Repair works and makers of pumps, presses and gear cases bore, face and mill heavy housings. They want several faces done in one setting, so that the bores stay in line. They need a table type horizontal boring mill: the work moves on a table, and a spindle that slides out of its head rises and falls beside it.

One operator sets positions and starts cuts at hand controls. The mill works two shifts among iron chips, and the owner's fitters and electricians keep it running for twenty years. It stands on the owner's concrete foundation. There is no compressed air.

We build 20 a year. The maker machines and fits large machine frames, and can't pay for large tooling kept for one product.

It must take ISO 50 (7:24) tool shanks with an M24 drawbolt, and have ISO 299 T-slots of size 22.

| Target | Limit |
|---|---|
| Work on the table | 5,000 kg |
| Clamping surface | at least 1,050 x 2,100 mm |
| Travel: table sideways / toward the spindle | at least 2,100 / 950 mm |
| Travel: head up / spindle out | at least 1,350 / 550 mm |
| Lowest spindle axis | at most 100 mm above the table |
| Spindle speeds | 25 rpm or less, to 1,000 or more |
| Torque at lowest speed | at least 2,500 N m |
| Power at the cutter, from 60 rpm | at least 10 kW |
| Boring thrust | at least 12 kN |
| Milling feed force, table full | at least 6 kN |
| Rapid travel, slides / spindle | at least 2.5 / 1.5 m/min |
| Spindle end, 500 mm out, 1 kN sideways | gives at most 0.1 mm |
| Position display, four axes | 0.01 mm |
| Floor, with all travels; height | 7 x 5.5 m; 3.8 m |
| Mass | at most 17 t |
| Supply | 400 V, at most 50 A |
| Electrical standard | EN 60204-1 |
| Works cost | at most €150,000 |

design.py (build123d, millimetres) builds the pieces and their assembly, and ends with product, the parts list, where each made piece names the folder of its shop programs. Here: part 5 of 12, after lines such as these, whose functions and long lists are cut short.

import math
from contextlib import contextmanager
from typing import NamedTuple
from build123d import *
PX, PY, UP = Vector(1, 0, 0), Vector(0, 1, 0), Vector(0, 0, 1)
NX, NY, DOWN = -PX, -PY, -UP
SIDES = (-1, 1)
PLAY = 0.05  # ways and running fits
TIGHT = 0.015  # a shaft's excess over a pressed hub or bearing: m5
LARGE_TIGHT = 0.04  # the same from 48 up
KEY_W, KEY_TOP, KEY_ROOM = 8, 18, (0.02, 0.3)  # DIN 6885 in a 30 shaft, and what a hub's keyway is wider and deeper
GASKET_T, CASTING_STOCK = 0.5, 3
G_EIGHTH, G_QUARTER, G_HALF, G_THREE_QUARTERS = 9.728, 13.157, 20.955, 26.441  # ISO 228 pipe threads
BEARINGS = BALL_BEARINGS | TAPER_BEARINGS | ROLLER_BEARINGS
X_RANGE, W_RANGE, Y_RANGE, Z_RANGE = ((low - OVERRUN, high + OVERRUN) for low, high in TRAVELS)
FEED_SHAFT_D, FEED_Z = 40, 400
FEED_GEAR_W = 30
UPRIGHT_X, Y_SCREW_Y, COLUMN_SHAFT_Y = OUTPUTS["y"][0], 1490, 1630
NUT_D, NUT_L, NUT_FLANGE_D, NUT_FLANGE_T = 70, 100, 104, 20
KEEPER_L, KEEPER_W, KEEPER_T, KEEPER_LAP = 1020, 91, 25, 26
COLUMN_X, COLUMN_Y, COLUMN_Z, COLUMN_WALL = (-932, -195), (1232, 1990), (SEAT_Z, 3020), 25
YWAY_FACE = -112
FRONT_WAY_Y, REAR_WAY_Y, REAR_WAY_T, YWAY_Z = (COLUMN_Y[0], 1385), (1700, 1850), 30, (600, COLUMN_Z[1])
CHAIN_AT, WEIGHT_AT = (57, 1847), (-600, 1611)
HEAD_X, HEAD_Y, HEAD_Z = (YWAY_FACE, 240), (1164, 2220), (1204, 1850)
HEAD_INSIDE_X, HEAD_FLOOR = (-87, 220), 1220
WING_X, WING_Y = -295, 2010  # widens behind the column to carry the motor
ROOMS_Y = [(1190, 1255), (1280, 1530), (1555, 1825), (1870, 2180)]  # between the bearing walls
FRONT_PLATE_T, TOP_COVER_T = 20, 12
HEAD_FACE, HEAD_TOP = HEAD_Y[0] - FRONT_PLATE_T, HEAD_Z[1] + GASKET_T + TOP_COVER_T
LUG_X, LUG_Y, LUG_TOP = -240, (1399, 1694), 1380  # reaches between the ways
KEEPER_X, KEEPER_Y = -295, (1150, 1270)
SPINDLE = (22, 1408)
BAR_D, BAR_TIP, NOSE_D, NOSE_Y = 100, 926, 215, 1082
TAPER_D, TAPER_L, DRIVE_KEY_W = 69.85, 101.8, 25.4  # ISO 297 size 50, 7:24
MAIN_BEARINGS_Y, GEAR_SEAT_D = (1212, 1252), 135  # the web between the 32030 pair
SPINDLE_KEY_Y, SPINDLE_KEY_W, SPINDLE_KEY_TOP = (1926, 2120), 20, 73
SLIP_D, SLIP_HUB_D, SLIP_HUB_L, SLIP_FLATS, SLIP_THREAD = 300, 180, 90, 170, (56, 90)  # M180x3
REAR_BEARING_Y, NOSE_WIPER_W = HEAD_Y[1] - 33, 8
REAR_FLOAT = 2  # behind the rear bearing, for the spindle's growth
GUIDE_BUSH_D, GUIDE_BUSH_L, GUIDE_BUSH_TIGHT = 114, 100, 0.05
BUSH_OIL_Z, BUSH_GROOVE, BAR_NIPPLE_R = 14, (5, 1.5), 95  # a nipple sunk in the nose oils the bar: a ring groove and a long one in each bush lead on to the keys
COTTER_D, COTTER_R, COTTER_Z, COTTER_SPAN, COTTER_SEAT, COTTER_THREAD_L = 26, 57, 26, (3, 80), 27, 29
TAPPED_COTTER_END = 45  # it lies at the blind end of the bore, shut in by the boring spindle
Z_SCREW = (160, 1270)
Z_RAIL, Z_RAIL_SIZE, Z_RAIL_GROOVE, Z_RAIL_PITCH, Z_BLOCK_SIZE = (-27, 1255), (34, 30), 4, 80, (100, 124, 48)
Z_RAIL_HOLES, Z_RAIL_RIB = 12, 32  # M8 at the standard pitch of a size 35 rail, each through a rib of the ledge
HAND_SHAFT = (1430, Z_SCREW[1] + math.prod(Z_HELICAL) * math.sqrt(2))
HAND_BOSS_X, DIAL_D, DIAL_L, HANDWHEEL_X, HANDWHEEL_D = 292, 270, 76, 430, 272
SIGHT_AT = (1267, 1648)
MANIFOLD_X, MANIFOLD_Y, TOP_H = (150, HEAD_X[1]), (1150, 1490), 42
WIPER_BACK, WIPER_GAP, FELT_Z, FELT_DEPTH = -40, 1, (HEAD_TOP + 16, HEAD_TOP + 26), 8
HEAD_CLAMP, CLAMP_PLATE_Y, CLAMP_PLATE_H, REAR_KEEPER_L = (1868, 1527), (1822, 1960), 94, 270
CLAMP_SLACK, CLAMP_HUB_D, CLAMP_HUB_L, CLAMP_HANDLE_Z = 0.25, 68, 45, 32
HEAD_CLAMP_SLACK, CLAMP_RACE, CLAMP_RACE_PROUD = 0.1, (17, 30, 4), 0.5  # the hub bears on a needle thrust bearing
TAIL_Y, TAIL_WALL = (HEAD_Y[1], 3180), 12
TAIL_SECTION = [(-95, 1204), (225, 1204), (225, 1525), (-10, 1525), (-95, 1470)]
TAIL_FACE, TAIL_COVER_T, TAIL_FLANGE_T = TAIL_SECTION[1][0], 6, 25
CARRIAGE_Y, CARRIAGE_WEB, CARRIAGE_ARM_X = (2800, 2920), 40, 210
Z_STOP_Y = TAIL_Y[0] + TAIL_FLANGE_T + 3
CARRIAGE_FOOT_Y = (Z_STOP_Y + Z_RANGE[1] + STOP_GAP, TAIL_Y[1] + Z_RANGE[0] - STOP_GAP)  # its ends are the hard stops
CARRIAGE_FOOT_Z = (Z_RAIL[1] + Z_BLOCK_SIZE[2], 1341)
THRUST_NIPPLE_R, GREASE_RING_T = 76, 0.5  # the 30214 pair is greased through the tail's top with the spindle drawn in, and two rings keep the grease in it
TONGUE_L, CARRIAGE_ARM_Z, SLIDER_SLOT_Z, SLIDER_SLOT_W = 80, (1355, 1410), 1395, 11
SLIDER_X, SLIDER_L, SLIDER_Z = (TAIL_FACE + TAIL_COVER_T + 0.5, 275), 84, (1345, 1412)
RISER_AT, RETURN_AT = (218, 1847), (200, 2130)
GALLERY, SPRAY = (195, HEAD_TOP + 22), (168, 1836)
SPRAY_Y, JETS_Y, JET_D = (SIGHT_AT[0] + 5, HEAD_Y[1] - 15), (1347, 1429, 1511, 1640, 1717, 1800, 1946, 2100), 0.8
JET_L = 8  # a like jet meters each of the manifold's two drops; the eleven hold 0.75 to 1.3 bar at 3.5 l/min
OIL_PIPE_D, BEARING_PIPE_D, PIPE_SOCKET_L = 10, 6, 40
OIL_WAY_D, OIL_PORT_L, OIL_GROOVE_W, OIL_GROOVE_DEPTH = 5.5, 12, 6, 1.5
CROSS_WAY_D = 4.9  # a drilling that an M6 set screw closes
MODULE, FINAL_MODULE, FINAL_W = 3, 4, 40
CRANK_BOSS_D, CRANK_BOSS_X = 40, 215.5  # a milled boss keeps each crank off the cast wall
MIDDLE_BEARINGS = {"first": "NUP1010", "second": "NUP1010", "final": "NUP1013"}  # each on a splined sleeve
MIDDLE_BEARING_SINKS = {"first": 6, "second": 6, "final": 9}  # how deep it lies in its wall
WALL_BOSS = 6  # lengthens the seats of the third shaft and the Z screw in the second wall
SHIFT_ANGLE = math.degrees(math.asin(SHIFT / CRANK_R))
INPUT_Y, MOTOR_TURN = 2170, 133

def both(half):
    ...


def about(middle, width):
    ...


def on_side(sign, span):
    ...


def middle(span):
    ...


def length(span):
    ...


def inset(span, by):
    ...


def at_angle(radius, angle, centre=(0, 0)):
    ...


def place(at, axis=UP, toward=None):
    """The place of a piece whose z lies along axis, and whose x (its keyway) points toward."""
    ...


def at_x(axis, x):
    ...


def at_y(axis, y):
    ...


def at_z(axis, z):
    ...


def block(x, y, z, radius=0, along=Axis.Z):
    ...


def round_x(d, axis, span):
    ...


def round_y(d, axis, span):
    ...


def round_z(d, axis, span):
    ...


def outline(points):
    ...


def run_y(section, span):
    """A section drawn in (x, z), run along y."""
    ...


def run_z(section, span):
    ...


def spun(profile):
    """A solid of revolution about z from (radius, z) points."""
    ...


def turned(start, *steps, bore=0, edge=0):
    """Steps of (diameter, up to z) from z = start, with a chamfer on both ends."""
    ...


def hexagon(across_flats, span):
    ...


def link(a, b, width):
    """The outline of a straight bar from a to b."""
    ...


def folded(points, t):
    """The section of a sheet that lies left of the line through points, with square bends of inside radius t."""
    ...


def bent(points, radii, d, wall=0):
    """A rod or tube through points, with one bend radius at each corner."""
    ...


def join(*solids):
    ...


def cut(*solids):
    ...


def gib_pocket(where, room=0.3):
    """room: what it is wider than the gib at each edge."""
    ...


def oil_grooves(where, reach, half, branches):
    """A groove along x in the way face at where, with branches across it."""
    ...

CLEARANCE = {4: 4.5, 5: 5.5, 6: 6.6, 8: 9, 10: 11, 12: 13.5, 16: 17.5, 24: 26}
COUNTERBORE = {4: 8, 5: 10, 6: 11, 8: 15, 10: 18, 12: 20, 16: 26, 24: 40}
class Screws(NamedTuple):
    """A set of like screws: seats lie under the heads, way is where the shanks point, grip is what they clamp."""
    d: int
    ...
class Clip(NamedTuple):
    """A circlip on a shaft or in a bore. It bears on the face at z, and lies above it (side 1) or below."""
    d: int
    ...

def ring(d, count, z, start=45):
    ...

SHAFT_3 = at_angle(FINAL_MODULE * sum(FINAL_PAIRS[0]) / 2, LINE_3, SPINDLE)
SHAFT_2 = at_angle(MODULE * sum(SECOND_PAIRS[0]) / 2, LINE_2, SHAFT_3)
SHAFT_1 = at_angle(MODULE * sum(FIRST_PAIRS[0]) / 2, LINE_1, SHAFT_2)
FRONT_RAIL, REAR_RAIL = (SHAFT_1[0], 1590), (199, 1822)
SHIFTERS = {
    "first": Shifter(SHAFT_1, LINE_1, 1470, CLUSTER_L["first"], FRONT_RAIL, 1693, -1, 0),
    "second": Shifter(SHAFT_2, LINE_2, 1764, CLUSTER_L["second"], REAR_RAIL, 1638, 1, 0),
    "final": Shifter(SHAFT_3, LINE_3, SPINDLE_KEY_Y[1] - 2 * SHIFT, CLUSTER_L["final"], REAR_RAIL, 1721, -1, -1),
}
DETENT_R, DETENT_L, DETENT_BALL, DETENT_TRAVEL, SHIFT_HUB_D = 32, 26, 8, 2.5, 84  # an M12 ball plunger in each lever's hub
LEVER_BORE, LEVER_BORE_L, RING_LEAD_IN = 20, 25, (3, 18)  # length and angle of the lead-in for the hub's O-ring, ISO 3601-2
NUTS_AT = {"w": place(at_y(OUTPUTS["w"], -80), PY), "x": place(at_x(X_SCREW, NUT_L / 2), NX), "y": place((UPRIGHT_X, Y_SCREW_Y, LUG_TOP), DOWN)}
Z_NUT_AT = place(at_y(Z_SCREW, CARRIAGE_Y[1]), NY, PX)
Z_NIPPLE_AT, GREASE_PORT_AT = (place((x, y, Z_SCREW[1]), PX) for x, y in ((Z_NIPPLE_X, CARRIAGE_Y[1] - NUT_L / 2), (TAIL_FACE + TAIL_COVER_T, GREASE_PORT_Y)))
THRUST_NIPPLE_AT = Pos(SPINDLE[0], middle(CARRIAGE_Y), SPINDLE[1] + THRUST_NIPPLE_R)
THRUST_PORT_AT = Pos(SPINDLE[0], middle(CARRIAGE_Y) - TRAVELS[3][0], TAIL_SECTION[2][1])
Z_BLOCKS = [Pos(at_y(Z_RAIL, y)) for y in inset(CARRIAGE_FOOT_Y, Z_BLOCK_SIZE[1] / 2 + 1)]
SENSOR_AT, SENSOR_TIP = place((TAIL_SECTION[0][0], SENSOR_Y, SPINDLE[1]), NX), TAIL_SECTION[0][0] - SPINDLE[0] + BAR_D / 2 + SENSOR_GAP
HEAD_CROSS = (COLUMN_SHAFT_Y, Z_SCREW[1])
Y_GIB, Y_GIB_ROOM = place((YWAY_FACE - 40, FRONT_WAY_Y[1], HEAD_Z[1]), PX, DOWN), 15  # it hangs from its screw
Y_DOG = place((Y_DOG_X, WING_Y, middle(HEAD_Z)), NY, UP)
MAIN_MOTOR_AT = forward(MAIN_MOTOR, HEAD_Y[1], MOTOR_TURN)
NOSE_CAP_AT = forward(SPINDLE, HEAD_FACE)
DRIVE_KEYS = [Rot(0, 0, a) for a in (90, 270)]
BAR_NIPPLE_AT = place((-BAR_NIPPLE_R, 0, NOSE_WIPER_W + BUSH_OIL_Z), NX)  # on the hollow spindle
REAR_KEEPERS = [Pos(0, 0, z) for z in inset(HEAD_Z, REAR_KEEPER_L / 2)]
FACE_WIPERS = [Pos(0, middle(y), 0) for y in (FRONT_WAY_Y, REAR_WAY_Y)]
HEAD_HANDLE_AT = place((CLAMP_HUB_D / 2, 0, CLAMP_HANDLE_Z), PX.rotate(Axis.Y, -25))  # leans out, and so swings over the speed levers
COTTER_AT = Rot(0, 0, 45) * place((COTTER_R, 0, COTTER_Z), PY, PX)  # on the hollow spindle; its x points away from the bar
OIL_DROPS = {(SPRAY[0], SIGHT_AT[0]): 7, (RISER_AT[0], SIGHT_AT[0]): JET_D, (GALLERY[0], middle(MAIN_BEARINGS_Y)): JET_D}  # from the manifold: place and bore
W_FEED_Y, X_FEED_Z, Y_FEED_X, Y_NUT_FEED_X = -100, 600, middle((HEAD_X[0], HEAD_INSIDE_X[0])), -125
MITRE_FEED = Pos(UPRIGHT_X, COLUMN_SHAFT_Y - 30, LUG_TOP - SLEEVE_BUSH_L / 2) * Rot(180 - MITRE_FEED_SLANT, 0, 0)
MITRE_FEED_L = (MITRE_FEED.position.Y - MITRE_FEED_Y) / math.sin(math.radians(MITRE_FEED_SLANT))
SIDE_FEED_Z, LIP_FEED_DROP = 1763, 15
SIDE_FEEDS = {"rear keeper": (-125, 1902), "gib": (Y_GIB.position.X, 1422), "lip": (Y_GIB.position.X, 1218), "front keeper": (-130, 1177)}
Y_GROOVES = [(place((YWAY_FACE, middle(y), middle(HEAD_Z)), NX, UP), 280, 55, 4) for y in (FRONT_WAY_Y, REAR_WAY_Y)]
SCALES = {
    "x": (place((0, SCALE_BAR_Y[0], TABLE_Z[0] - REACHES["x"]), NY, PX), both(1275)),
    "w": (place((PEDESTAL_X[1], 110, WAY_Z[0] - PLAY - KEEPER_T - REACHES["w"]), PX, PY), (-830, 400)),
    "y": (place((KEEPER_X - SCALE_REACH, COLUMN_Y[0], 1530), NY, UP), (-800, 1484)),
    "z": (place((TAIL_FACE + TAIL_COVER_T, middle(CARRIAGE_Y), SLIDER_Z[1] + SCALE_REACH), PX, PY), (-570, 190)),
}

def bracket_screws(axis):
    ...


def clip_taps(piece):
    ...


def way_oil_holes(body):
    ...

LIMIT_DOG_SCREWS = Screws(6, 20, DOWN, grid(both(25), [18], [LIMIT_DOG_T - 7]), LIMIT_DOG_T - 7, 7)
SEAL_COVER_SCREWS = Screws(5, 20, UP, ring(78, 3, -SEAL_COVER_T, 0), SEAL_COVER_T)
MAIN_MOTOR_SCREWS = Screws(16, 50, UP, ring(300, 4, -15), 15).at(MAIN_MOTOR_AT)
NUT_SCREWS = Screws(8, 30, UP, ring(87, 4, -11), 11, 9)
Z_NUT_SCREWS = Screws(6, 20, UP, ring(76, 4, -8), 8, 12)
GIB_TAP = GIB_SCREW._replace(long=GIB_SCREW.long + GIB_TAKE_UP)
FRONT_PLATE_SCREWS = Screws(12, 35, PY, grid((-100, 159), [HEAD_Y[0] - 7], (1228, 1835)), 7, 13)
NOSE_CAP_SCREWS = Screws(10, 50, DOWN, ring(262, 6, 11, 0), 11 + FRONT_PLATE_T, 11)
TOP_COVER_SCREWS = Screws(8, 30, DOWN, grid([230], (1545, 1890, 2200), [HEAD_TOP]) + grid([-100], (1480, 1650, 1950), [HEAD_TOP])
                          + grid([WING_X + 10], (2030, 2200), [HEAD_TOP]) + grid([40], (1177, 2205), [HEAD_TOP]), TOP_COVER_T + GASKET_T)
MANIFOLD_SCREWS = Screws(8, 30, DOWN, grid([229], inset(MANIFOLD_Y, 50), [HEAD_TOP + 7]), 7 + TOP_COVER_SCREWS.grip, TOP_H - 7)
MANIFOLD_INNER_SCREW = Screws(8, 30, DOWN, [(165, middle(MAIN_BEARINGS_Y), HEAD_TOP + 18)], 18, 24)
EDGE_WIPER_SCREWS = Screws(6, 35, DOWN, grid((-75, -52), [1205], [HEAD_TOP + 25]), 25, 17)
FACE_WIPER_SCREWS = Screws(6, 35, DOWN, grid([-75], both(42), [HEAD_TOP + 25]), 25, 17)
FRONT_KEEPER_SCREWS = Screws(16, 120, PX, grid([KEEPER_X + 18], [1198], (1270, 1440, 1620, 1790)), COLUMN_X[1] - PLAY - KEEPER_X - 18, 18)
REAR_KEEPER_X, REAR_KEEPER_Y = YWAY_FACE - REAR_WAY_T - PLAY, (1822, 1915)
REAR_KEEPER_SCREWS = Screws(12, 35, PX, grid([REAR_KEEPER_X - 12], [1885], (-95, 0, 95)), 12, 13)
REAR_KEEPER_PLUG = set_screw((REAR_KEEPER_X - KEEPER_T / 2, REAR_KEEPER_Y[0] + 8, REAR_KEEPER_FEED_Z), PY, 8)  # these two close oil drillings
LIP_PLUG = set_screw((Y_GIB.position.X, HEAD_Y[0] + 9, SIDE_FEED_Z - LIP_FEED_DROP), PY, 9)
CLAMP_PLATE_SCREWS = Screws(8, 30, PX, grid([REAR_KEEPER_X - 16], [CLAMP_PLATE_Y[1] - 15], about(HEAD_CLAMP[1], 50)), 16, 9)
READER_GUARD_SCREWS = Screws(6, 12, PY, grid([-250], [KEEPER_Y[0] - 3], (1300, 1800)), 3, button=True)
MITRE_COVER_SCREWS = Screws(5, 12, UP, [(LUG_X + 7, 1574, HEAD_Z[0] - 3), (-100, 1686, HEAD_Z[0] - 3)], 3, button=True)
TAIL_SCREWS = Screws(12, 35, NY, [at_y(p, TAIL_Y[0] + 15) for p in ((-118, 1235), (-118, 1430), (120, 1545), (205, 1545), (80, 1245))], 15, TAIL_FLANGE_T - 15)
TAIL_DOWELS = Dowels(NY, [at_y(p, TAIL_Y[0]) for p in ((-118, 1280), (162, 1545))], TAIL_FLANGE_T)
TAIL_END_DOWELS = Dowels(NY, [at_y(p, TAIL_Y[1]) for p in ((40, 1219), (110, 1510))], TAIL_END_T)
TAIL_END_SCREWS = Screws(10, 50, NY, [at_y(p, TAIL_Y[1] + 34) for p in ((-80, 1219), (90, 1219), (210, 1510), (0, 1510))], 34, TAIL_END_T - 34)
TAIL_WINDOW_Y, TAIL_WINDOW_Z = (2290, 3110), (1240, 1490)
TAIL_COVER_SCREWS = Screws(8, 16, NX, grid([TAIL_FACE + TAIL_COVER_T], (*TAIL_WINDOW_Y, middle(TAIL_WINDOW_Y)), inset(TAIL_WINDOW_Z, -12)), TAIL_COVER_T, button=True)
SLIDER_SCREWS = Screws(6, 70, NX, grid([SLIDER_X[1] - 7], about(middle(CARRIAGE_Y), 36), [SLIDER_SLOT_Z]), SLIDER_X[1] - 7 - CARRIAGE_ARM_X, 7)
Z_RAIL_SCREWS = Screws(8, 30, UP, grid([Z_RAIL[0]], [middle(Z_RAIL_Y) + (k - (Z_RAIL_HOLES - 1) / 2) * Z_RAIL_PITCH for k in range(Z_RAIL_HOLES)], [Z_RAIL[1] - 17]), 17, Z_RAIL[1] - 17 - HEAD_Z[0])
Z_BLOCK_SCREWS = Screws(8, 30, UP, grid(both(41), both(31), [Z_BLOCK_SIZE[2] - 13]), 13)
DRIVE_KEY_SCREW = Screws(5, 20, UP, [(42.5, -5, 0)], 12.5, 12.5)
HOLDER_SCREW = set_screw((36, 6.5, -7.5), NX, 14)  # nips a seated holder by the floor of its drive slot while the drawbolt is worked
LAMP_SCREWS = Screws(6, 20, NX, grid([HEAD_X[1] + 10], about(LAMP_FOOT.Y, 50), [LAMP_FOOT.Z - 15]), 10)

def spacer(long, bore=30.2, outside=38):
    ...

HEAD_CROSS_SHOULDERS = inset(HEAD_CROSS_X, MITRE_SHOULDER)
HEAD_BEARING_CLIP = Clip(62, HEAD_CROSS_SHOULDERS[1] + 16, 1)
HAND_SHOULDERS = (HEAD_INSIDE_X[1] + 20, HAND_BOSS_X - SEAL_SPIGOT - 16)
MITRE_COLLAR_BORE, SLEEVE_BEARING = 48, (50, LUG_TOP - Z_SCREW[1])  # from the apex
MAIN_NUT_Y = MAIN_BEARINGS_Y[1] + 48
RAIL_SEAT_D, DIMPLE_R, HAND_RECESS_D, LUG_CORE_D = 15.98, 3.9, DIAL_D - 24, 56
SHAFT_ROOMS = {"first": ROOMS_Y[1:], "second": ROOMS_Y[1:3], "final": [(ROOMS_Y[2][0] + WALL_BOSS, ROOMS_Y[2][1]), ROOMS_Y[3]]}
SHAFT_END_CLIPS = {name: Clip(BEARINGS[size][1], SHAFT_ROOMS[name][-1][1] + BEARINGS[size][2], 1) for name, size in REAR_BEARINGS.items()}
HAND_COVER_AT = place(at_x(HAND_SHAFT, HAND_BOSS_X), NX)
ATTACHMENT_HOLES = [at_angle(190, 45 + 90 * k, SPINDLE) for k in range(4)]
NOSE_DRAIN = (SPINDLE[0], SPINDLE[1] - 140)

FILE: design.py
def headstock_casting():
    (_, wall_1), (front, _), (after_2, _), (after_3, rear) = ROOMS_Y
    inside_z, let_down = (HEAD_FLOOR, HEAD_Z[1]), (MAIN_NUT_Y, MAIN_NUT_Y + 57)
    with BuildPart() as head:
        join(block(HEAD_X, HEAD_Y, HEAD_Z))
        fillet(head.edges().filter_by(Axis.Y).group_by(Axis.X)[-1].sort_by(Axis.Z)[0], 8)
        join(block((WING_X, HEAD_X[0]), (WING_Y, HEAD_Y[1]), HEAD_Z),
             block((COLUMN_X[1] - PLAY, HEAD_X[0]), (HEAD_Y[0], FRONT_WAY_Y[0] - PLAY), HEAD_Z),  # the front way guides, between this lip and the gib
             block((-185, HEAD_X[0]), (LUG_Y[0], 1436), HEAD_Z), block((LUG_X, HEAD_X[0]), LUG_Y, (HEAD_Z[0], LUG_TOP)),
             block((REAR_KEEPER_X, HEAD_X[0]), (REAR_WAY_Y[1] + 4, REAR_KEEPER_Y[1]), HEAD_Z),
             block((REAR_KEEPER_X, HEAD_X[0]), (REAR_KEEPER_Y[1], CLAMP_PLATE_Y[1]), about(HEAD_CLAMP[1], CLAMP_PLATE_H)),
             round_x(DIAL_D + 10, HAND_SHAFT, (HEAD_X[1], HAND_BOSS_X)))
        # gear rooms, open above
        cut(*(block(HEAD_INSIDE_X, y, inside_z, 4) for y in ROOMS_Y), block((WING_X + 20, 0), (WING_Y + 20, rear), inside_z, 4),
            place(at_x(HAND_SHAFT, 0), PX) * turned(HEAD_X[1], (HAND_RECESS_D, HAND_BOSS_X), bore=100),
            block((HAND_BOSS_X - 20, HAND_BOSS_X), about(HAND_SHAFT[0], 2), about(HAND_SHAFT[1] + DIAL_D / 2 + 5, 2)),  # the dial's index
            block((LUG_X + 14, HEAD_X[0]), about(COLUMN_SHAFT_Y, 96), (HEAD_Z[0], Z_SCREW[1] + SLEEVE_BEARING[0]), 8),
            block((HEAD_X[0], HEAD_CROSS_SHOULDERS[0] - 15), about(COLUMN_SHAFT_Y, 44), (HEAD_Z[0], Z_SCREW[1])))  # lets the mitre's hub up
        join(round_y(265, SPINDLE, (HEAD_Y[0], MAIN_NUT_Y)), round_x(36, HEAD_CLAMP, HEAD_INSIDE_X), Pos(BEARING_PIPE[0]) * turned(0, (24, PIPE_SOCKET_L)),
             block((HEAD_CROSS_SHOULDERS[1] - 5, HEAD_BEARING_CLIP.z + 7), about(COLUMN_SHAFT_Y, 90), (HEAD_FLOOR, 1318)),
             *(round_y(d, axis, (after_2, after_2 + WALL_BOSS)) for d, axis in ((130, SHAFT_3), (88, Z_SCREW))),
             *(shifter.rest * round_z(CRANK_BOSS_D, (0, 0), (CRANK_BOSS_X - HEAD_X[1], 0)) for shifter in SHIFTERS.values()))
        cut(round_y(228, SPINDLE, let_down), block((SPINDLE[0] - 114, 0), let_down, (SPINDLE[1], HEAD_Z[1])),  # lets the inner main bearing down
            round_z(LUG_CORE_D, (UPRIGHT_X, Y_SCREW_Y), (HEAD_Z[0], LUG_TOP)),
            block((190, HEAD_X[1] - 14), inset((wall_1, front), -6), about(SIGHT_AT[1], 50)),  # oil falls behind the sight glass
            block(about(SPINDLE[0], 50), (wall_1, after_3), (HEAD_FLOOR, HEAD_FLOOR + 35)))  # and runs back along the floor
    return head.part


def middle_bearing(name, room):
    """Its span in the wall before a gear room."""
    back = room[0] - MIDDLE_BEARING_SINKS[name]
    return (back - BEARINGS[MIDDLE_BEARINGS[name]][2], back)


def middle_clips(name, room):
    """One behind the bearing. The first shaft's second one has no shoulder, as the other passes its bore, and takes two."""
    clips = [Clip(BEARINGS[MIDDLE_BEARINGS[name]][1], y, side) for y, side in zip(middle_bearing(name, room), SIDES)]
    return clips[1:] if room == SHAFT_ROOMS[name][1] else clips


def dimples():
    return [shifter.rest * Pos(*at_angle(DETENT_R, k * SHIFT_ANGLE)) for shifter in SHIFTERS.values() for k in (-1, 0, 1)]


def lip_groove():
    face = FRONT_WAY_Y[0] - PLAY
    return block((COLUMN_X[1] - PLAY, YWAY_FACE - 10), (face - OIL_GROOVE_DEPTH, face), about(SIDE_FEED_Z - LIP_FEED_DROP, OIL_GROOVE_W))


def lever_bore():
    r, (long, angle) = LEVER_BORE / 2, RING_LEAD_IN
    return spun([(0, -LEVER_BORE_L), (r, -LEVER_BORE_L), (r, -long), (r + long * math.tan(math.radians(angle)), 0), (0, 0)])


def make_headstock():
    (_, wall_1), (front, wall_2), (after_2, _), (after_3, rear) = ROOMS_Y
    casting = headstock_casting()
    with BuildPart() as head:
        join(casting)
        # bearing seats, bored in line from the rear; the front wall is opened to carry the long bar's end
        cut(place(at_y(SPINDLE, 0), PY) * turned(HEAD_Y[0], (225, MAIN_BEARINGS_Y[0]), (205, MAIN_BEARINGS_Y[1]), (225, MAIN_NUT_Y), (200, HEAD_Y[1])),
            *(place(at_y(axis, 0), PY) * turned(HEAD_Y[0], (62, front - 17), (72, middle_bearing("first", ROOMS_Y[2])[0]), (80, HEAD_Y[1])) for axis in (SHAFT_1, SHAFT_2)),
            place(at_y(SHAFT_3, 0), PY) * turned(wall_2, (88, wall_2 + WALL_BOSS), (100, HEAD_Y[1])),
            *(place(at_y(SHIFTERS[name].shaft, 0), PY) * clip.groove() for name, clip in SHAFT_END_CLIPS.items()),
            *(place(at_y(SHIFTERS[name].shaft, 0), PY) * clip.groove() for name, rooms in SHAFT_ROOMS.items() for room in rooms[1:] for clip in middle_clips(name, room)),
            MAIN_MOTOR_AT * turned(0, (250, 5.5), (116, HEAD_Y[1] - rear)),  # IEC 160 B5
            place(at_y(Z_SCREW, 0), PY) * turned(wall_2, (62, HEAD_Y[1])),
            *(place(at_x(HEAD_CROSS, 0), PX) * seat for seat in (turned(HEAD_X[0], (52, HEAD_CROSS_SHOULDERS[0] - 16), (62, HEAD_X[1])), HEAD_BEARING_CLIP.groove())),
            place(at_x(HAND_SHAFT, 0), PX) * turned(HEAD_INSIDE_X[1], (52, HAND_SHOULDERS[0] - 16), (62, HAND_BOSS_X)),
            NUTS_AT["y"] * turned(0, (NUT_D, NUT_L + 2)), round_z(60, (UPRIGHT_X, COLUMN_SHAFT_Y), (Z_SCREW[1], LUG_TOP)),
            round_y(RAIL_SEAT_D, FRONT_RAIL, (HEAD_Y[0], after_2 - 5)), round_y(RAIL_SEAT_D, REAR_RAIL, (wall_2 + 5, HEAD_Y[1])), gib_pocket(Y_GIB, Y_GIB_ROOM))
        for shifter in SHIFTERS.values():  # the lever's bore and its stop pin
            cut(shifter.rest * lever_bore(), shifter.rest * round_z(7.98, (-DETENT_R, 0), (-14, 0)))
        cut(*(where * spun([(0, -DIMPLE_R), (DIMPLE_R, 0), (0, 0)]) for where in dimples()))
        # oil ways
        spray_feed, drip, bearing_feed = *list(OIL_DROPS)[:2], (SPINDLE[0], middle(MAIN_BEARINGS_Y))
        cut(Pos(*RISER_AT) * turned(HEAD_Z[0], (G_QUARTER, HEAD_Z[0] + 16), (9, HEAD_Z[1])), round_z(G_THREE_QUARTERS, RETURN_AT, (HEAD_Z[0], HEAD_FLOOR)),
            place(at_y(SPRAY, 0), PY) * turned(SPRAY_Y[0] - 11, (OIL_PIPE_D + 0.1, SPRAY_Y[1]), (G_QUARTER, HEAD_Y[1])), round_z(7, spray_feed, (SPRAY[1], HEAD_Z[1])),
            round_z(3, drip, (SIGHT_AT[1], HEAD_Z[1])),
            Pos(*bearing_feed) * turned(SPINDLE[1], (4.5, BEARING_PIPE[0].Z), (BEARING_PIPE_D + PLAY, BEARING_PIPE[0].Z + PIPE_SOCKET_L)),
            round_y(9, NOSE_DRAIN, (HEAD_Y[0], wall_1 - 10)), block(about(SPINDLE[0], 50), (wall_1, after_3), (HEAD_FLOOR, HEAD_FLOOR + 35)))
        cut(*way_oil_holes("head"), *(groove for way in Y_GROOVES for groove in oil_grooves(*way)),
            *(where * round_z(OIL_WAY_D, (0, 0), (YWAY_FACE - Y_FEED_X - 4, 0)) for where, *_ in Y_GROOVES),
            round_x(OIL_WAY_D, (Y_SCREW_Y, LUG_TOP - NUT_L / 2), (LUG_X, Y_NUT_FEED_X + 5)),
            MITRE_FEED * spun([(0, -10), (3.5, -10), (3.5, MITRE_FEED_L + 4), (0, MITRE_FEED_L + 6.1)]),
            *LIMIT_DOG_SCREWS.at(Y_DOG).taps(), *clip_taps("Headstock"))
        cut(lip_groove(), round_y(CROSS_WAY_D, (Y_GIB.position.X, SIDE_FEED_Z - LIP_FEED_DROP), (HEAD_Y[0], SIDE_FEEDS["gib"][1])), *LIP_PLUG.taps(),
            *(round_x(CROSS_WAY_D, (y, SIDE_FEED_Z), (face, x)) for face, (x, y) in ((COLUMN_X[1] - PLAY, SIDE_FEEDS["front keeper"]), (REAR_KEEPER_X, SIDE_FEEDS["rear keeper"]))))
        cut(round_z(24, CHAIN_AT, (HEAD_Z[1] - 45, HEAD_Z[1])), round_x(G_HALF, SIGHT_AT, (HEAD_X[1] - 15, HEAD_X[1])),
            round_x(12, (SIGHT_AT[0], SIGHT_AT[1] + 65), (HEAD_X[1] - 14, HEAD_X[1])),  # a blind tapped hole over the sight glass
            round_x(17, HEAD_CLAMP, (REAR_KEEPER_X, HEAD_X[1])), *TAIL_DOWELS.sockets(),
            *(tap for screws in (FRONT_PLATE_SCREWS, NOSE_CAP_SCREWS.at(NOSE_CAP_AT), TOP_COVER_SCREWS, MANIFOLD_SCREWS, FRONT_KEEPER_SCREWS, REAR_KEEPER_SCREWS.at(*REAR_KEEPERS),
                                 CLAMP_PLATE_SCREWS, MITRE_COVER_SCREWS, TAIL_SCREWS, MAIN_MOTOR_SCREWS, LAMP_SCREWS, NUT_SCREWS.at(NUTS_AT["y"]), GIB_TAP.at(Y_GIB),
                                 SEAL_COVER_SCREWS.at(HAND_COVER_AT)) for tap in screws.taps()))
    return head.part


def make_front_plate():
    """Closes the bores of the front wall, and takes attachments on four M16 holes."""
    y = (HEAD_FACE, HEAD_Y[0])
    with BuildPart() as plate:
        join(block((COLUMN_X[1], HEAD_X[1]), y, (HEAD_Z[0], HEAD_TOP), 8, Axis.Y))
        cut(round_y(226, SPINDLE, y), block(about(SPINDLE[0], 30), y, (NOSE_DRAIN[1] - 6, SPINDLE[1]), 10, Axis.Y))  # the notch leads the labyrinth's oil to the drain
        cut(*(round_y(16, at, y) for at in ATTACHMENT_HOLES),
            *FRONT_PLATE_SCREWS.holes(), *NOSE_CAP_SCREWS.at(NOSE_CAP_AT).holes())
    return plate.part


def make_nose_cap():
    with BuildPart() as cap:
        Cylinder(155, 22, align=(Align.CENTER, Align.CENTER, Align.MIN))
        chamfer(cap.edges().sort_by(Axis.Z)[-1], 4)
        cut(turned(0, (NOSE_D + 1, 5), (NOSE_D + 7, 9), (NOSE_D + 1, 13), (NOSE_D + 7, 17), (NOSE_D + 1, 22)), *NOSE_CAP_SCREWS.holes())  # labyrinth grooves
    return cap.part


def head_plan(z):
    return block((HEAD_X[0] + 1, HEAD_X[1]), HEAD_Y, z), block((WING_X, 0), (WING_Y, HEAD_Y[1]), z)


def make_top_cover_gasket():
    z = (HEAD_Z[1], HEAD_Z[1] + GASKET_T)
    with BuildPart() as gasket:
        join(*head_plan(z))
        cut(*(block(HEAD_INSIDE_X, y, z, 4) for y in ROOMS_Y), block((WING_X + 20, 0), (WING_Y + 20, ROOMS_Y[3][1]), z, 4))
        cut(round_z(26, CHAIN_AT, z), *(round_z(9, at, z) for at in (RISER_AT, *OIL_DROPS)), *TOP_COVER_SCREWS.holes(), *MANIFOLD_SCREWS.holes())
    return gasket.part


def make_top_cover():
    """Its slot lies over a bearing wall, and lets it come off while the chain holds the headstock."""
    z = (HEAD_TOP - TOP_COVER_T, HEAD_TOP)
    with BuildPart() as cover:
        join(*head_plan(z))
        cut(round_z(26, CHAIN_AT, z), block((HEAD_X[0], CHAIN_AT[0]), about(CHAIN_AT[1], 26), z))
        cut(round_z(G_QUARTER, RISER_AT, z), *(round_z(BEARING_PIPE_D + 0.1, at, z) for at in OIL_DROPS),
            *(round_z(10, (120, y + 12), z) for _, y in ROOMS_Y[1:3]))  # for eye bolts
        cut(*TOP_COVER_SCREWS.holes(), *MANIFOLD_SCREWS.holes(), *MANIFOLD_INNER_SCREW.taps(), *EDGE_WIPER_SCREWS.taps(), *FACE_WIPER_SCREWS.at(*FACE_WIPERS).taps())
    return cover.part


PORT_RING_DEPTH = 1.55  # for O-rings 8 x 2


def make_oil_manifold():
    with BuildPart() as manifold:
        join(block(MANIFOLD_X, MANIFOLD_Y, (HEAD_TOP, HEAD_TOP + TOP_H), 6))
        cut(place(at_y(GALLERY, 0), PY) * turned(MANIFOLD_Y[0], *zip((G_QUARTER, 9, G_QUARTER), (*inset(MANIFOLD_Y, 16), MANIFOLD_Y[1]))),
            place((0, SIGHT_AT[0], GALLERY[1]), PX) * turned(MANIFOLD_X[0], (G_QUARTER, MANIFOLD_X[0] + 13), (7.5, RISER_AT[0] + 5)))
        cut(*(Pos(*at, HEAD_TOP) * turned(0, (12.5, PORT_RING_DEPTH), (7, GALLERY[1] - HEAD_TOP - JET_L)) for at in OIL_DROPS),
            *(round_z(d, at, (HEAD_TOP, GALLERY[1])) for at, d in OIL_DROPS.items()), *MANIFOLD_SCREWS.holes(), *MANIFOLD_INNER_SCREW.holes())
    return manifold.part


def set_off(start, heading, straight, across, angle, long):
    """The corners of a pipe that steps aside at an angle."""
    knee = start + heading * straight
    return [start, knee, knee + across + heading * (across.length / math.tan(math.radians(angle))), start + across + heading * long]


PIPE_SOCKET = 12  # from a fitting's face or axis to the pipe's end
RISER_PIPE = set_off(at_z(RISER_AT, GALLERY[1]) + NY * PIPE_SOCKET, NY, 120, PX * (GALLERY[0] - RISER_AT[0]), 20, RISER_AT[1] - MANIFOLD_Y[1] - 2 * PIPE_SOCKET)
BEARING_PIPE = set_off(at_y(SPINDLE, middle(MAIN_BEARINGS_Y)) + UP * 120, UP, 70, PX * (GALLERY[0] - SPINDLE[0]), 45, 332)
PIPE_BEND_R, PIPE_WALL = 30, 1


def make_riser_pipe():
    with BuildPart() as pipe:
        join(bent(RISER_PIPE, [PIPE_BEND_R] * 2, OIL_PIPE_D, PIPE_WALL))
    return pipe.part


def make_bearing_oil_pipe():
    with BuildPart() as pipe:
        join(bent(BEARING_PIPE, [PIPE_BEND_R] * 2, BEARING_PIPE_D, PIPE_WALL))
    return pipe.part


def make_spray_pipe():
    """A jet falls on each gear; the last aims across at the input wheel."""
    with BuildPart() as pipe:
        join(place(at_y(SPRAY, 0), PY) * turned(SPRAY_Y[0], (OIL_PIPE_D, SPRAY_Y[1]), bore=OIL_PIPE_D - 2 * PIPE_WALL))
        cut(*(round_z(JET_D, (SPRAY[0], y), (SPRAY[1] - OIL_PIPE_D, SPRAY[1])) for y in JETS_Y),
            round_x(JET_D, (INPUT_Y - FEED_GEAR_W / 2, SPRAY[1]), (SPRAY[0] - OIL_PIPE_D, SPRAY[0])))
    return pipe.part


def make_edge_wiper_holder():
    edge = FRONT_WAY_Y[0] - WIPER_GAP
    with BuildPart() as holder:
        join(block((KEEPER_X, WIPER_BACK), (HEAD_Y[0] + 1, edge), (HEAD_TOP, HEAD_TOP + TOP_H)))
        cut(block((KEEPER_X, WIPER_BACK), (edge - FELT_DEPTH, edge), FELT_Z), *EDGE_WIPER_SCREWS.holes())
    return holder.part


def make_face_wiper_holder():
    face, y = YWAY_FACE + WIPER_GAP, about(0, length(FRONT_WAY_Y))
    with BuildPart() as holder:
        join(block((face, WIPER_BACK), y, (HEAD_TOP, HEAD_TOP + TOP_H)))
        cut(block((face, face + FELT_DEPTH), y, FELT_Z), *FACE_WIPER_SCREWS.holes())
    return holder.part


def keeper_groove(face, y, z):
    return block((face - OIL_GROOVE_DEPTH, face), y, about(z, OIL_GROOVE_W), OIL_GROOVE_W / 2 - 0.01, Axis.X)


def front_keeper_casting():
    return block((KEEPER_X, COLUMN_X[1] - PLAY), KEEPER_Y, HEAD_Z)


def front_keeper_groove():
    return keeper_groove(COLUMN_X[1] - PLAY, (SIDE_FEEDS["front keeper"][1] - 4, KEEPER_Y[1] - 5), SIDE_FEED_Z)


def make_front_keeper():
    with BuildPart() as keeper:
        join(front_keeper_casting())
        cut(round_z(12, (KEEPER_X + 50, middle(KEEPER_Y)), (HEAD_Z[1] - 28, HEAD_Z[1])))  # for an eye bolt
        cut(front_keeper_groove())
        cut(*FRONT_KEEPER_SCREWS.holes(), *READER_GUARD_SCREWS.taps(), *bracket_screws("y").taps(), *clip_taps("Front keeper"))
    return keeper.part


def make_rear_keeper():
    with BuildPart() as keeper:
        join(block((REAR_KEEPER_X - KEEPER_T, REAR_KEEPER_X), REAR_KEEPER_Y, about(0, REAR_KEEPER_L)))
        cut(*REAR_KEEPER_SCREWS.holes())
        x, _, z = REAR_KEEPER_PLUG.seats[0]
        inlet, outlet = SIDE_FEEDS["rear keeper"][1], REAR_WAY_Y[1] - 9
        cut(keeper_groove(REAR_KEEPER_X, (REAR_KEEPER_Y[0] + 4, REAR_WAY_Y[1] - 4), z), round_y(CROSS_WAY_D, (x, z), (REAR_KEEPER_Y[0], inlet + 3)),
            *(round_x(4, (y, z), (x, REAR_KEEPER_X)) for y in (inlet, outlet)), *REAR_KEEPER_PLUG.taps())
    return keeper.part


def make_clamp_plate():
    """Its heel is screwed down. The rod bends it at the groove, so that its toe squeezes the rear way."""
    x, z, heel = (REAR_KEEPER_X - KEEPER_T, REAR_KEEPER_X), about(HEAD_CLAMP[1], CLAMP_PLATE_H), CLAMP_PLATE_Y[1] - 30
    with BuildPart() as plate:
        join(block(x, CLAMP_PLATE_Y, z))
        cut(block((x[1] - 1, x[1]), (REAR_WAY_Y[1], heel), z), block((x[0] + 6, x[1]), (heel - 16, heel), z))
        cut(round_x(16, HEAD_CLAMP, x), *CLAMP_PLATE_SCREWS.holes())
    return plate.part

CLAMP_ROD_X = (REAR_KEEPER_X - KEEPER_T - 18, HEAD_X[1] + CLAMP_HUB_L)
CLAMP_ROD_THREADS = list(zip(CLAMP_ROD_X, inset(CLAMP_ROD_X, 50)))  # M16 in the plate and M16x1.5 in the hub: a turn of the rod resets the handle by 120 degrees


def clamp_rod_slot():
    """For a screwdriver."""
    return block(both(10), both(1.25), (CLAMP_ROD_X[1] - 3, CLAMP_ROD_X[1] + 1))


def make_clamp_rod():
    with BuildPart() as rod:
        join(turned(CLAMP_ROD_X[0], (16, CLAMP_ROD_X[1]), edge=1))
        cut(clamp_rod_slot())
    return rod.part


def make_clamp_hub():
    with BuildPart() as hub:
        Cylinder(CLAMP_HUB_D / 2, CLAMP_HUB_L, align=(Align.CENTER, Align.CENTER, Align.MIN))
        chamfer(hub.edges().filter_by(GeomType.CIRCLE), 2)
        cut(turned(0, (CLAMP_RACE[1] + 0.3, CLAMP_RACE[2] - CLAMP_RACE_PROUD), (16, CLAMP_HUB_L)), HEAD_HANDLE_AT * round_z(16, (0, 0), both(20)))
    return hub.part


def make_reader_guard():
    front = KEEPER_Y[0] - 3
    with BuildPart() as guard:
        join(run_z(folded([(-436, COLUMN_Y[0] - 6), (-436, front), (COLUMN_X[1] - 2, front)], 3), (1245, 1897)))
        cut(*READER_GUARD_SCREWS.holes(), round_y(14, (-390, SCALES["y"][0].position.Z), about(front, 10)))  # a hole level with the reading head
    return guard.part


def make_mitre_cover():
    with BuildPart() as cover:
        join(block((LUG_X, -92), (1566, LUG_Y[1]), (HEAD_Z[0] - MITRE_COVER_SCREWS.grip, HEAD_Z[0]), 4))
        cut(round_z(FEED_SHAFT_D + 1, (UPRIGHT_X, COLUMN_SHAFT_Y), about(HEAD_Z[0], 10)), *MITRE_COVER_SCREWS.holes())
    return cover.part


def spindle_key(x):
    return block(x, about(0, SPINDLE_KEY_W), tuple(y - NOSE_Y for y in inset(SPINDLE_KEY_Y, 2)), SPINDLE_KEY_W / 2 - 0.01, Axis.X)


SPINDLE_END, BULL_GEAR_Y = TAIL_Y[0] + TAIL_FLANGE_T + 3, SPINDLE_KEY_Y[1] - FINAL_W
GUIDE_BUSHES_Y = (NOSE_Y + NOSE_WIPER_W, NOSE_Y + NOSE_WIPER_W + GUIDE_BUSH_L, SPINDLE_END - GUIDE_BUSH_L)
MAIN_THREAD = (MAIN_NUT_Y - NOSE_Y - 1, MAIN_NUT_Y - NOSE_Y + 28)  # M150x2
SPINDLE_CLIP = Clip(130, HEAD_Y[1] - NOSE_Y, 1)


def cotter_bore():
    return COTTER_AT * round_z(COTTER_D, (0, 0), (-TAPPED_COTTER_END - CLAMP_SLACK, NOSE_D / 2))


def make_milling_spindle():
    """The hollow spindle; z runs back from its nose."""
    steps = [(NOSE_D, HEAD_FACE + 12), (172, HEAD_Y[0]), (150 + LARGE_TIGHT, MAIN_NUT_Y - 5), (147, MAIN_NUT_Y - 1), (150, MAIN_THREAD[1] + NOSE_Y),
             (140, SPINDLE_KEY_Y[0]), (GEAR_SEAT_D - 2 * TIGHT, REAR_BEARING_Y - 1), (130 + LARGE_TIGHT, SPINDLE_END)]
    bores = [(GUIDE_BUSH_D, GUIDE_BUSHES_Y[1] + GUIDE_BUSH_L), (BAR_D + 4, GUIDE_BUSHES_Y[2]), (GUIDE_BUSH_D, SPINDLE_END)]
    with BuildPart() as spindle:
        join(turned(0, *((d, y - NOSE_Y) for d, y in steps), edge=1.5))
        cut(turned(0, *((d, y - NOSE_Y) for d, y in bores)), SPINDLE_CLIP.groove())
        cut(spindle_key(both(80)), *(round_z(16, at[:2], (0, 30)) for at in ring(165, 4, 0)))
        cut(BAR_NIPPLE_AT * turned(BAR_D / 2 - BAR_NIPPLE_R, (4.5, -12), (8, 0), (15, NOSE_D / 2 - BAR_NIPPLE_R)), cotter_bore())
    return spindle.part


def make_spindle_spacer():
    return spacer(REAR_BEARING_Y - BULL_GEAR_Y - SLIP_HUB_L, GEAR_SEAT_D + 0.2, 150)


def make_guide_bush():
    """The three are honed in line once they are pressed in. The cotters reach the bar through the front one's window; in the others it holds oil."""
    wide, deep = BUSH_GROOVE
    with BuildPart() as bush:
        join(turned(0, (GUIDE_BUSH_D + GUIDE_BUSH_TIGHT, GUIDE_BUSH_L), bore=BAR_D, edge=1))
        cut(round_z(BAR_D + 2 * deep, (0, 0), about(GUIDE_BUSH_L / 2, wide)),
            block((-BAR_D / 2 - deep, 0), about(0, wide), (0, GUIDE_BUSH_L)), round_x(3, (0, BUSH_OIL_Z), (-GUIDE_BUSH_D, 0)))
        cut(Pos(0, 0, -NOSE_WIPER_W) * cotter_bore())
    return bush.part


def cotter(end, hole):
    """Its hollow lies on the boring spindle."""
    with BuildPart() as part:
        join(turned(COTTER_SPAN[0], (COTTER_D - PLAY, end), edge=0.5))
        cut(round_y(BAR_D, (-COTTER_R, 0), both(COTTER_D)), hole)
    return part.part


def make_plain_cotter():
    return cotter(COTTER_SPAN[1], turned(COTTER_SPAN[0], (CLEARANCE[10], COTTER_SEAT), (COUNTERBORE[10], COTTER_SPAN[1])))


def make_tapped_cotter():
    return cotter(TAPPED_COTTER_END, round_z(10, (0, 0), (COTTER_SPAN[0], COTTER_SPAN[0] + COTTER_THREAD_L)))


def make_spindle_key():
    """Passes through the hollow spindle's wall: the gears drive its back, and its foot drives the boring spindle."""
    with BuildPart() as key:
        join(spindle_key((BAR_D / 2 - 7, SPINDLE_KEY_TOP)))
    return key.part


SOCKET = [(TAPER_D / 2, 0), ((TAPER_D - TAPER_L * 7 / 24) / 2, TAPER_L)]
BAR_SHOULDER, KEYWAY_FLOOR = CARRIAGE_Y[0] - GREASE_RING_T - BAR_TIP, BAR_D / 2 - 7.5
BAR_THREAD = (CARRIAGE_Y[1] - BAR_TIP - 1, CARRIAGE_Y[1] - BAR_TIP + 24)  # M70x2
DRAWBOLT_FLOAT, DRAWBOLT_COLLAR_T, DRAWBOLT_CAP_L = 33, 8, 62  # a holder pushes the bolt back, and seats before the thread starts
DRAWBOLT_CAP_SCREWS = Screws(6, 70, DOWN, ring(57, 3, BAR_THREAD[1] + DRAWBOLT_CAP_L), DRAWBOLT_CAP_L)


BAR_KEYWAY, BAR_KEYWAY_PLAY = (SPINDLE_KEY_Y[0] + Z_RANGE[0] - 10 - BAR_TIP, BAR_SHOULDER + SPINDLE_KEY_W), 0.14  # DIN 6885 sliding fit, D10


def bar_keyway(side):
    return block(on_side(side, (KEYWAY_FLOOR, BAR_D)), about(0, SPINDLE_KEY_W + BAR_KEYWAY_PLAY), BAR_KEYWAY, SPINDLE_KEY_W / 2, Axis.X)


def make_boring_spindle():
    """z runs back from the gauge line of the ISO 50 socket."""
    with BuildPart() as bar:
        join(turned(0, (BAR_D - 0.03, BAR_SHOULDER), (70 + 2 * TIGHT, BAR_THREAD[0] - 4), (67, BAR_THREAD[0]), (70, BAR_THREAD[1]), bore=26, edge=1))
        cut(spun([(0, 0), *SOCKET, (SOCKET[1][0], 135), (0, 135)]),
            *(bar_keyway(s) for s in SIDES),
            block(about(0, DRIVE_KEY_W), both(BAR_D), (0, DRIVE_KEY_SCREW.grip)), *DRIVE_KEY_SCREW.at(*DRIVE_KEYS).taps(), *DRAWBOLT_CAP_SCREWS.taps())
    return bar.part


def make_drive_key():
    with BuildPart() as key:
        join(block((36, BAR_D), about(0, DRIVE_KEY_W), both(DRIVE_KEY_SCREW.grip)))
        Cylinder(BAR_D / 2 - 0.3, 30, mode=Mode.INTERSECT)
        cut(*DRIVE_KEY_SCREW.holes(), *HOLDER_SCREW.taps())
    return key.part


DRAWBOLT_THREAD, DRAWBOLT_HEAD, DRAWBOLT_FLATS = (70, 150), (BAR_THREAD[1] + DRAWBOLT_CAP_L, BAR_THREAD[1] + DRAWBOLT_CAP_L + 28), 30  # M24, 32 into a BT50 or SK50 holder
DRAWBOLT_SPRING_Z = (BAR_THREAD[1] + DRAWBOLT_COLLAR_T, DRAWBOLT_HEAD[0] - 4)


def make_drawbolt():
    end = BAR_THREAD[1]
    with BuildPart() as bolt:
        join(turned(DRAWBOLT_THREAD[0], (24, DRAWBOLT_THREAD[1]), (25.8, 200), (24, end - 50), (25.8, end), (46, DRAWBOLT_SPRING_Z[0]),
                    (40, DRAWBOLT_SPRING_Z[1] - DRAWBOLT_FLOAT), (35, DRAWBOLT_HEAD[0]), edge=1),
             hexagon(DRAWBOLT_FLATS, DRAWBOLT_HEAD))
    return bolt.part


def make_drawbolt_cap():
    """Its floor stops the drawbolt's shoulder, and seats the spring that starts the thread in the holder."""
    end = BAR_THREAD[1]
    with BuildPart() as cap:
        join(turned(end, (68, DRAWBOLT_HEAD[0]), bore=35.5, edge=0.5))
        cut(turned(end, (47, DRAWBOLT_SPRING_Z[1])), *DRAWBOLT_CAP_SCREWS.holes())
    return cap.part


CARRIAGE_LAND = inset(CARRIAGE_Y, 26.25)  # between the 30214 pair


def carriage_casting():
    """Parted in the middle plane of its bosses."""
    parting, boss, arm = Plane.XZ.offset(-middle(CARRIAGE_Y)), length(CARRIAGE_Y) + 2 * CASTING_STOCK, CARRIAGE_ARM_X + CASTING_STOCK
    (left, right), sole, top = about(Z_RAIL[0], Z_BLOCK_SIZE[0] + 4), CARRIAGE_FOOT_Z[0] - 2 * CASTING_STOCK, CARRIAGE_FOOT_Z[1]
    foot = outline([(left, sole), (right, sole), (right, top), (left, top)])
    sections = [(Face(Wire.make_circle(d / 2, Plane(axis))), boss) for d, axis in ((162, SPINDLE), (96, Z_SCREW))]
    sections += [(link(SPINDLE, Z_SCREW, 50), 2 * CARRIAGE_WEB)]
    sections += [(outline([SPINDLE, (0, sole + 20), (right + 20, sole + 20), Z_SCREW, (Z_SCREW[0], middle(CARRIAGE_ARM_Z))]), CARRIAGE_WEB)]
    sections += [(outline([SPINDLE, (left + 26, SPINDLE[1]), (left + 6, top - 10), (right - 6, top - 10)]), length(CARRIAGE_Y) - 10)]
    sections += [(link((start, middle(CARRIAGE_ARM_Z)), (end, middle(CARRIAGE_ARM_Z)), length(CARRIAGE_ARM_Z)), thick) for start, end, thick in ((SPINDLE[0], arm - 10, CARRIAGE_WEB), (arm - 24, arm, 60))]
    with BuildPart() as casting:
        for section, thick in sections:
            extrude(parting * section, thick / 2, both=True, taper=1.5)
        for end, side in zip(CARRIAGE_FOOT_Y, SIDES):
            extrude(parting * foot, middle(CARRIAGE_Y) - end - side * CASTING_STOCK, taper=1.1)
        cut(*(parting * Pos(axis) * spun([(0, -boss), (r + 4, -boss), (r, 0), (r + 4, boss), (0, boss)]) for r, axis in ((50, SPINDLE), (24, Z_SCREW))))
    return casting.part


CARRIAGE_SPOT_FACES = ((130, SPINDLE), (100, Z_SCREW))
CARRIAGE_HOLES = ((62, 1323), (155, 1385))  # in the web; it is held by them while it is bored


def make_thrust_carriage():
    casting, beyond = carriage_casting(), [(y, y + side * 2 * CASTING_STOCK) for y, side in zip(CARRIAGE_Y, SIDES)]
    nipple_seat = spun([(0, -22), (4, -22), (4, -0.8), (7.5, 1.3), (7.5, 8), (0, 8)])
    with BuildPart() as carriage:
        join(casting)
        add(block((HEAD_X[0], CARRIAGE_ARM_X), CARRIAGE_FOOT_Y, HEAD_Z), mode=Mode.INTERSECT)
        cut(block(about(Z_RAIL[0], Z_BLOCK_SIZE[0] + 10), CARRIAGE_FOOT_Y, (Z_RAIL[1], CARRIAGE_FOOT_Z[0])),
            *(round_y(d, axis, y) for d, axis in CARRIAGE_SPOT_FACES for y in beyond))
        cut(place(at_y(SPINDLE, 0), PY) * turned(CARRIAGE_Y[0], (125, CARRIAGE_LAND[0]), (112, CARRIAGE_LAND[1]), (125, CARRIAGE_Y[1])),
            round_y(60, Z_SCREW, CARRIAGE_Y), Z_NIPPLE_AT * nipple_seat, THRUST_NIPPLE_AT * nipple_seat,
            *Z_NUT_SCREWS.at(Z_NUT_AT).taps(), *SLIDER_SCREWS.taps(), *Z_BLOCK_SCREWS.at(*Z_BLOCKS).taps(), *(round_y(9, at, CARRIAGE_Y) for at in CARRIAGE_HOLES))
    return carriage.part


def make_slider():
    """Its tongue reaches the carriage through the tail cover's slot. It carries the Z reading head and trips the limit switches."""
    y, (low, high) = about(middle(CARRIAGE_Y), SLIDER_L), SLIDER_Z
    flat = inset(y, 25)
    with BuildPart() as slider:
        with BuildSketch(Plane.YZ.offset(SLIDER_X[0])):
            Polygon((flat[0], low), (flat[1], low), (y[1], low + 12), (y[1], high), (y[0], high), (y[0], low + 12), align=None)
        extrude(amount=length(SLIDER_X))
        join(block((CARRIAGE_ARM_X, SLIDER_X[0]), about(middle(CARRIAGE_Y), TONGUE_L), about(SLIDER_SLOT_Z, SLIDER_SLOT_W - 1)))
        cut(*SLIDER_SCREWS.holes(), *bracket_screws("z").taps(), *clip_taps("Slider"))
    return slider.part


def z_rail_groove():
    return block(about(Z_RAIL[0], Z_RAIL_SIZE[0] + KEY_ROOM[0]), (Z_STOP_Y, TAIL_Y[1]), (Z_RAIL[1], Z_RAIL[1] + 2 * Z_RAIL_GROOVE))


def make_tail_housing():
    section = outline(TAIL_SECTION)
    section = section.fillet_2d(15, section.vertices())
    inside = Face(section.outer_wire().offset_2d(-TAIL_WALL))
    flange = (TAIL_Y[0], TAIL_Y[0] + TAIL_FLANGE_T)
    with BuildPart() as tail:
        join(run_y(section, TAIL_Y), block((-140, 0), flange, (HEAD_Z[0], 1455), 10, Axis.Y), block((95, TAIL_FACE), flange, (1480, 1565), 10, Axis.Y))
        cut(run_y(inside, (flange[1], TAIL_Y[1])), block((200, 230), TAIL_WINDOW_Y, TAIL_WINDOW_Z, 25, Axis.X))
        join(block((TAIL_SECTION[0][0] + 6, 0), TAIL_Y, (HEAD_Z[0] + 6, Z_RAIL[1] + Z_RAIL_GROOVE)),
             block((TAIL_SECTION[0][0] + 6, -30), (TAIL_Y[0], Z_STOP_Y), (Z_RAIL[1], CARRIAGE_FOOT_Z[1] - 10)),  # stops the carriage at full reach
             *(round_y(26, (seat.X, seat.Z), (TAIL_Y[1] - 35, TAIL_Y[1])) for seat in TAIL_END_SCREWS.seats + TAIL_END_DOWELS.seats))
        cut(*(block((-78, -14), about(y + Z_RAIL_PITCH / 2, Z_RAIL_PITCH - Z_RAIL_RIB), (HEAD_Z[0], Z_RAIL[1] - 18), 10) for _, y, _ in Z_RAIL_SCREWS.seats[:-1]))  # cored under the rail
        cut(round_y(170, SPINDLE, flange), round_y(202, SPINDLE, (flange[0], flange[0] + REAR_FLOAT)), THRUST_PORT_AT * round_z(G_HALF, (0, 0), (-TAIL_WALL, 0)),
            round_y(50, Z_SCREW, flange), z_rail_groove(), *Z_RAIL_SCREWS.holes(), SENSOR_AT * round_z(12, (0, 0), (-TAIL_WALL, 0)), *clip_taps("Tail housing"),
            *TAIL_SCREWS.holes(), *TAIL_DOWELS.holes(), *TAIL_END_SCREWS.taps(), *TAIL_END_DOWELS.sockets(), *TAIL_COVER_SCREWS.taps())
    return tail.part
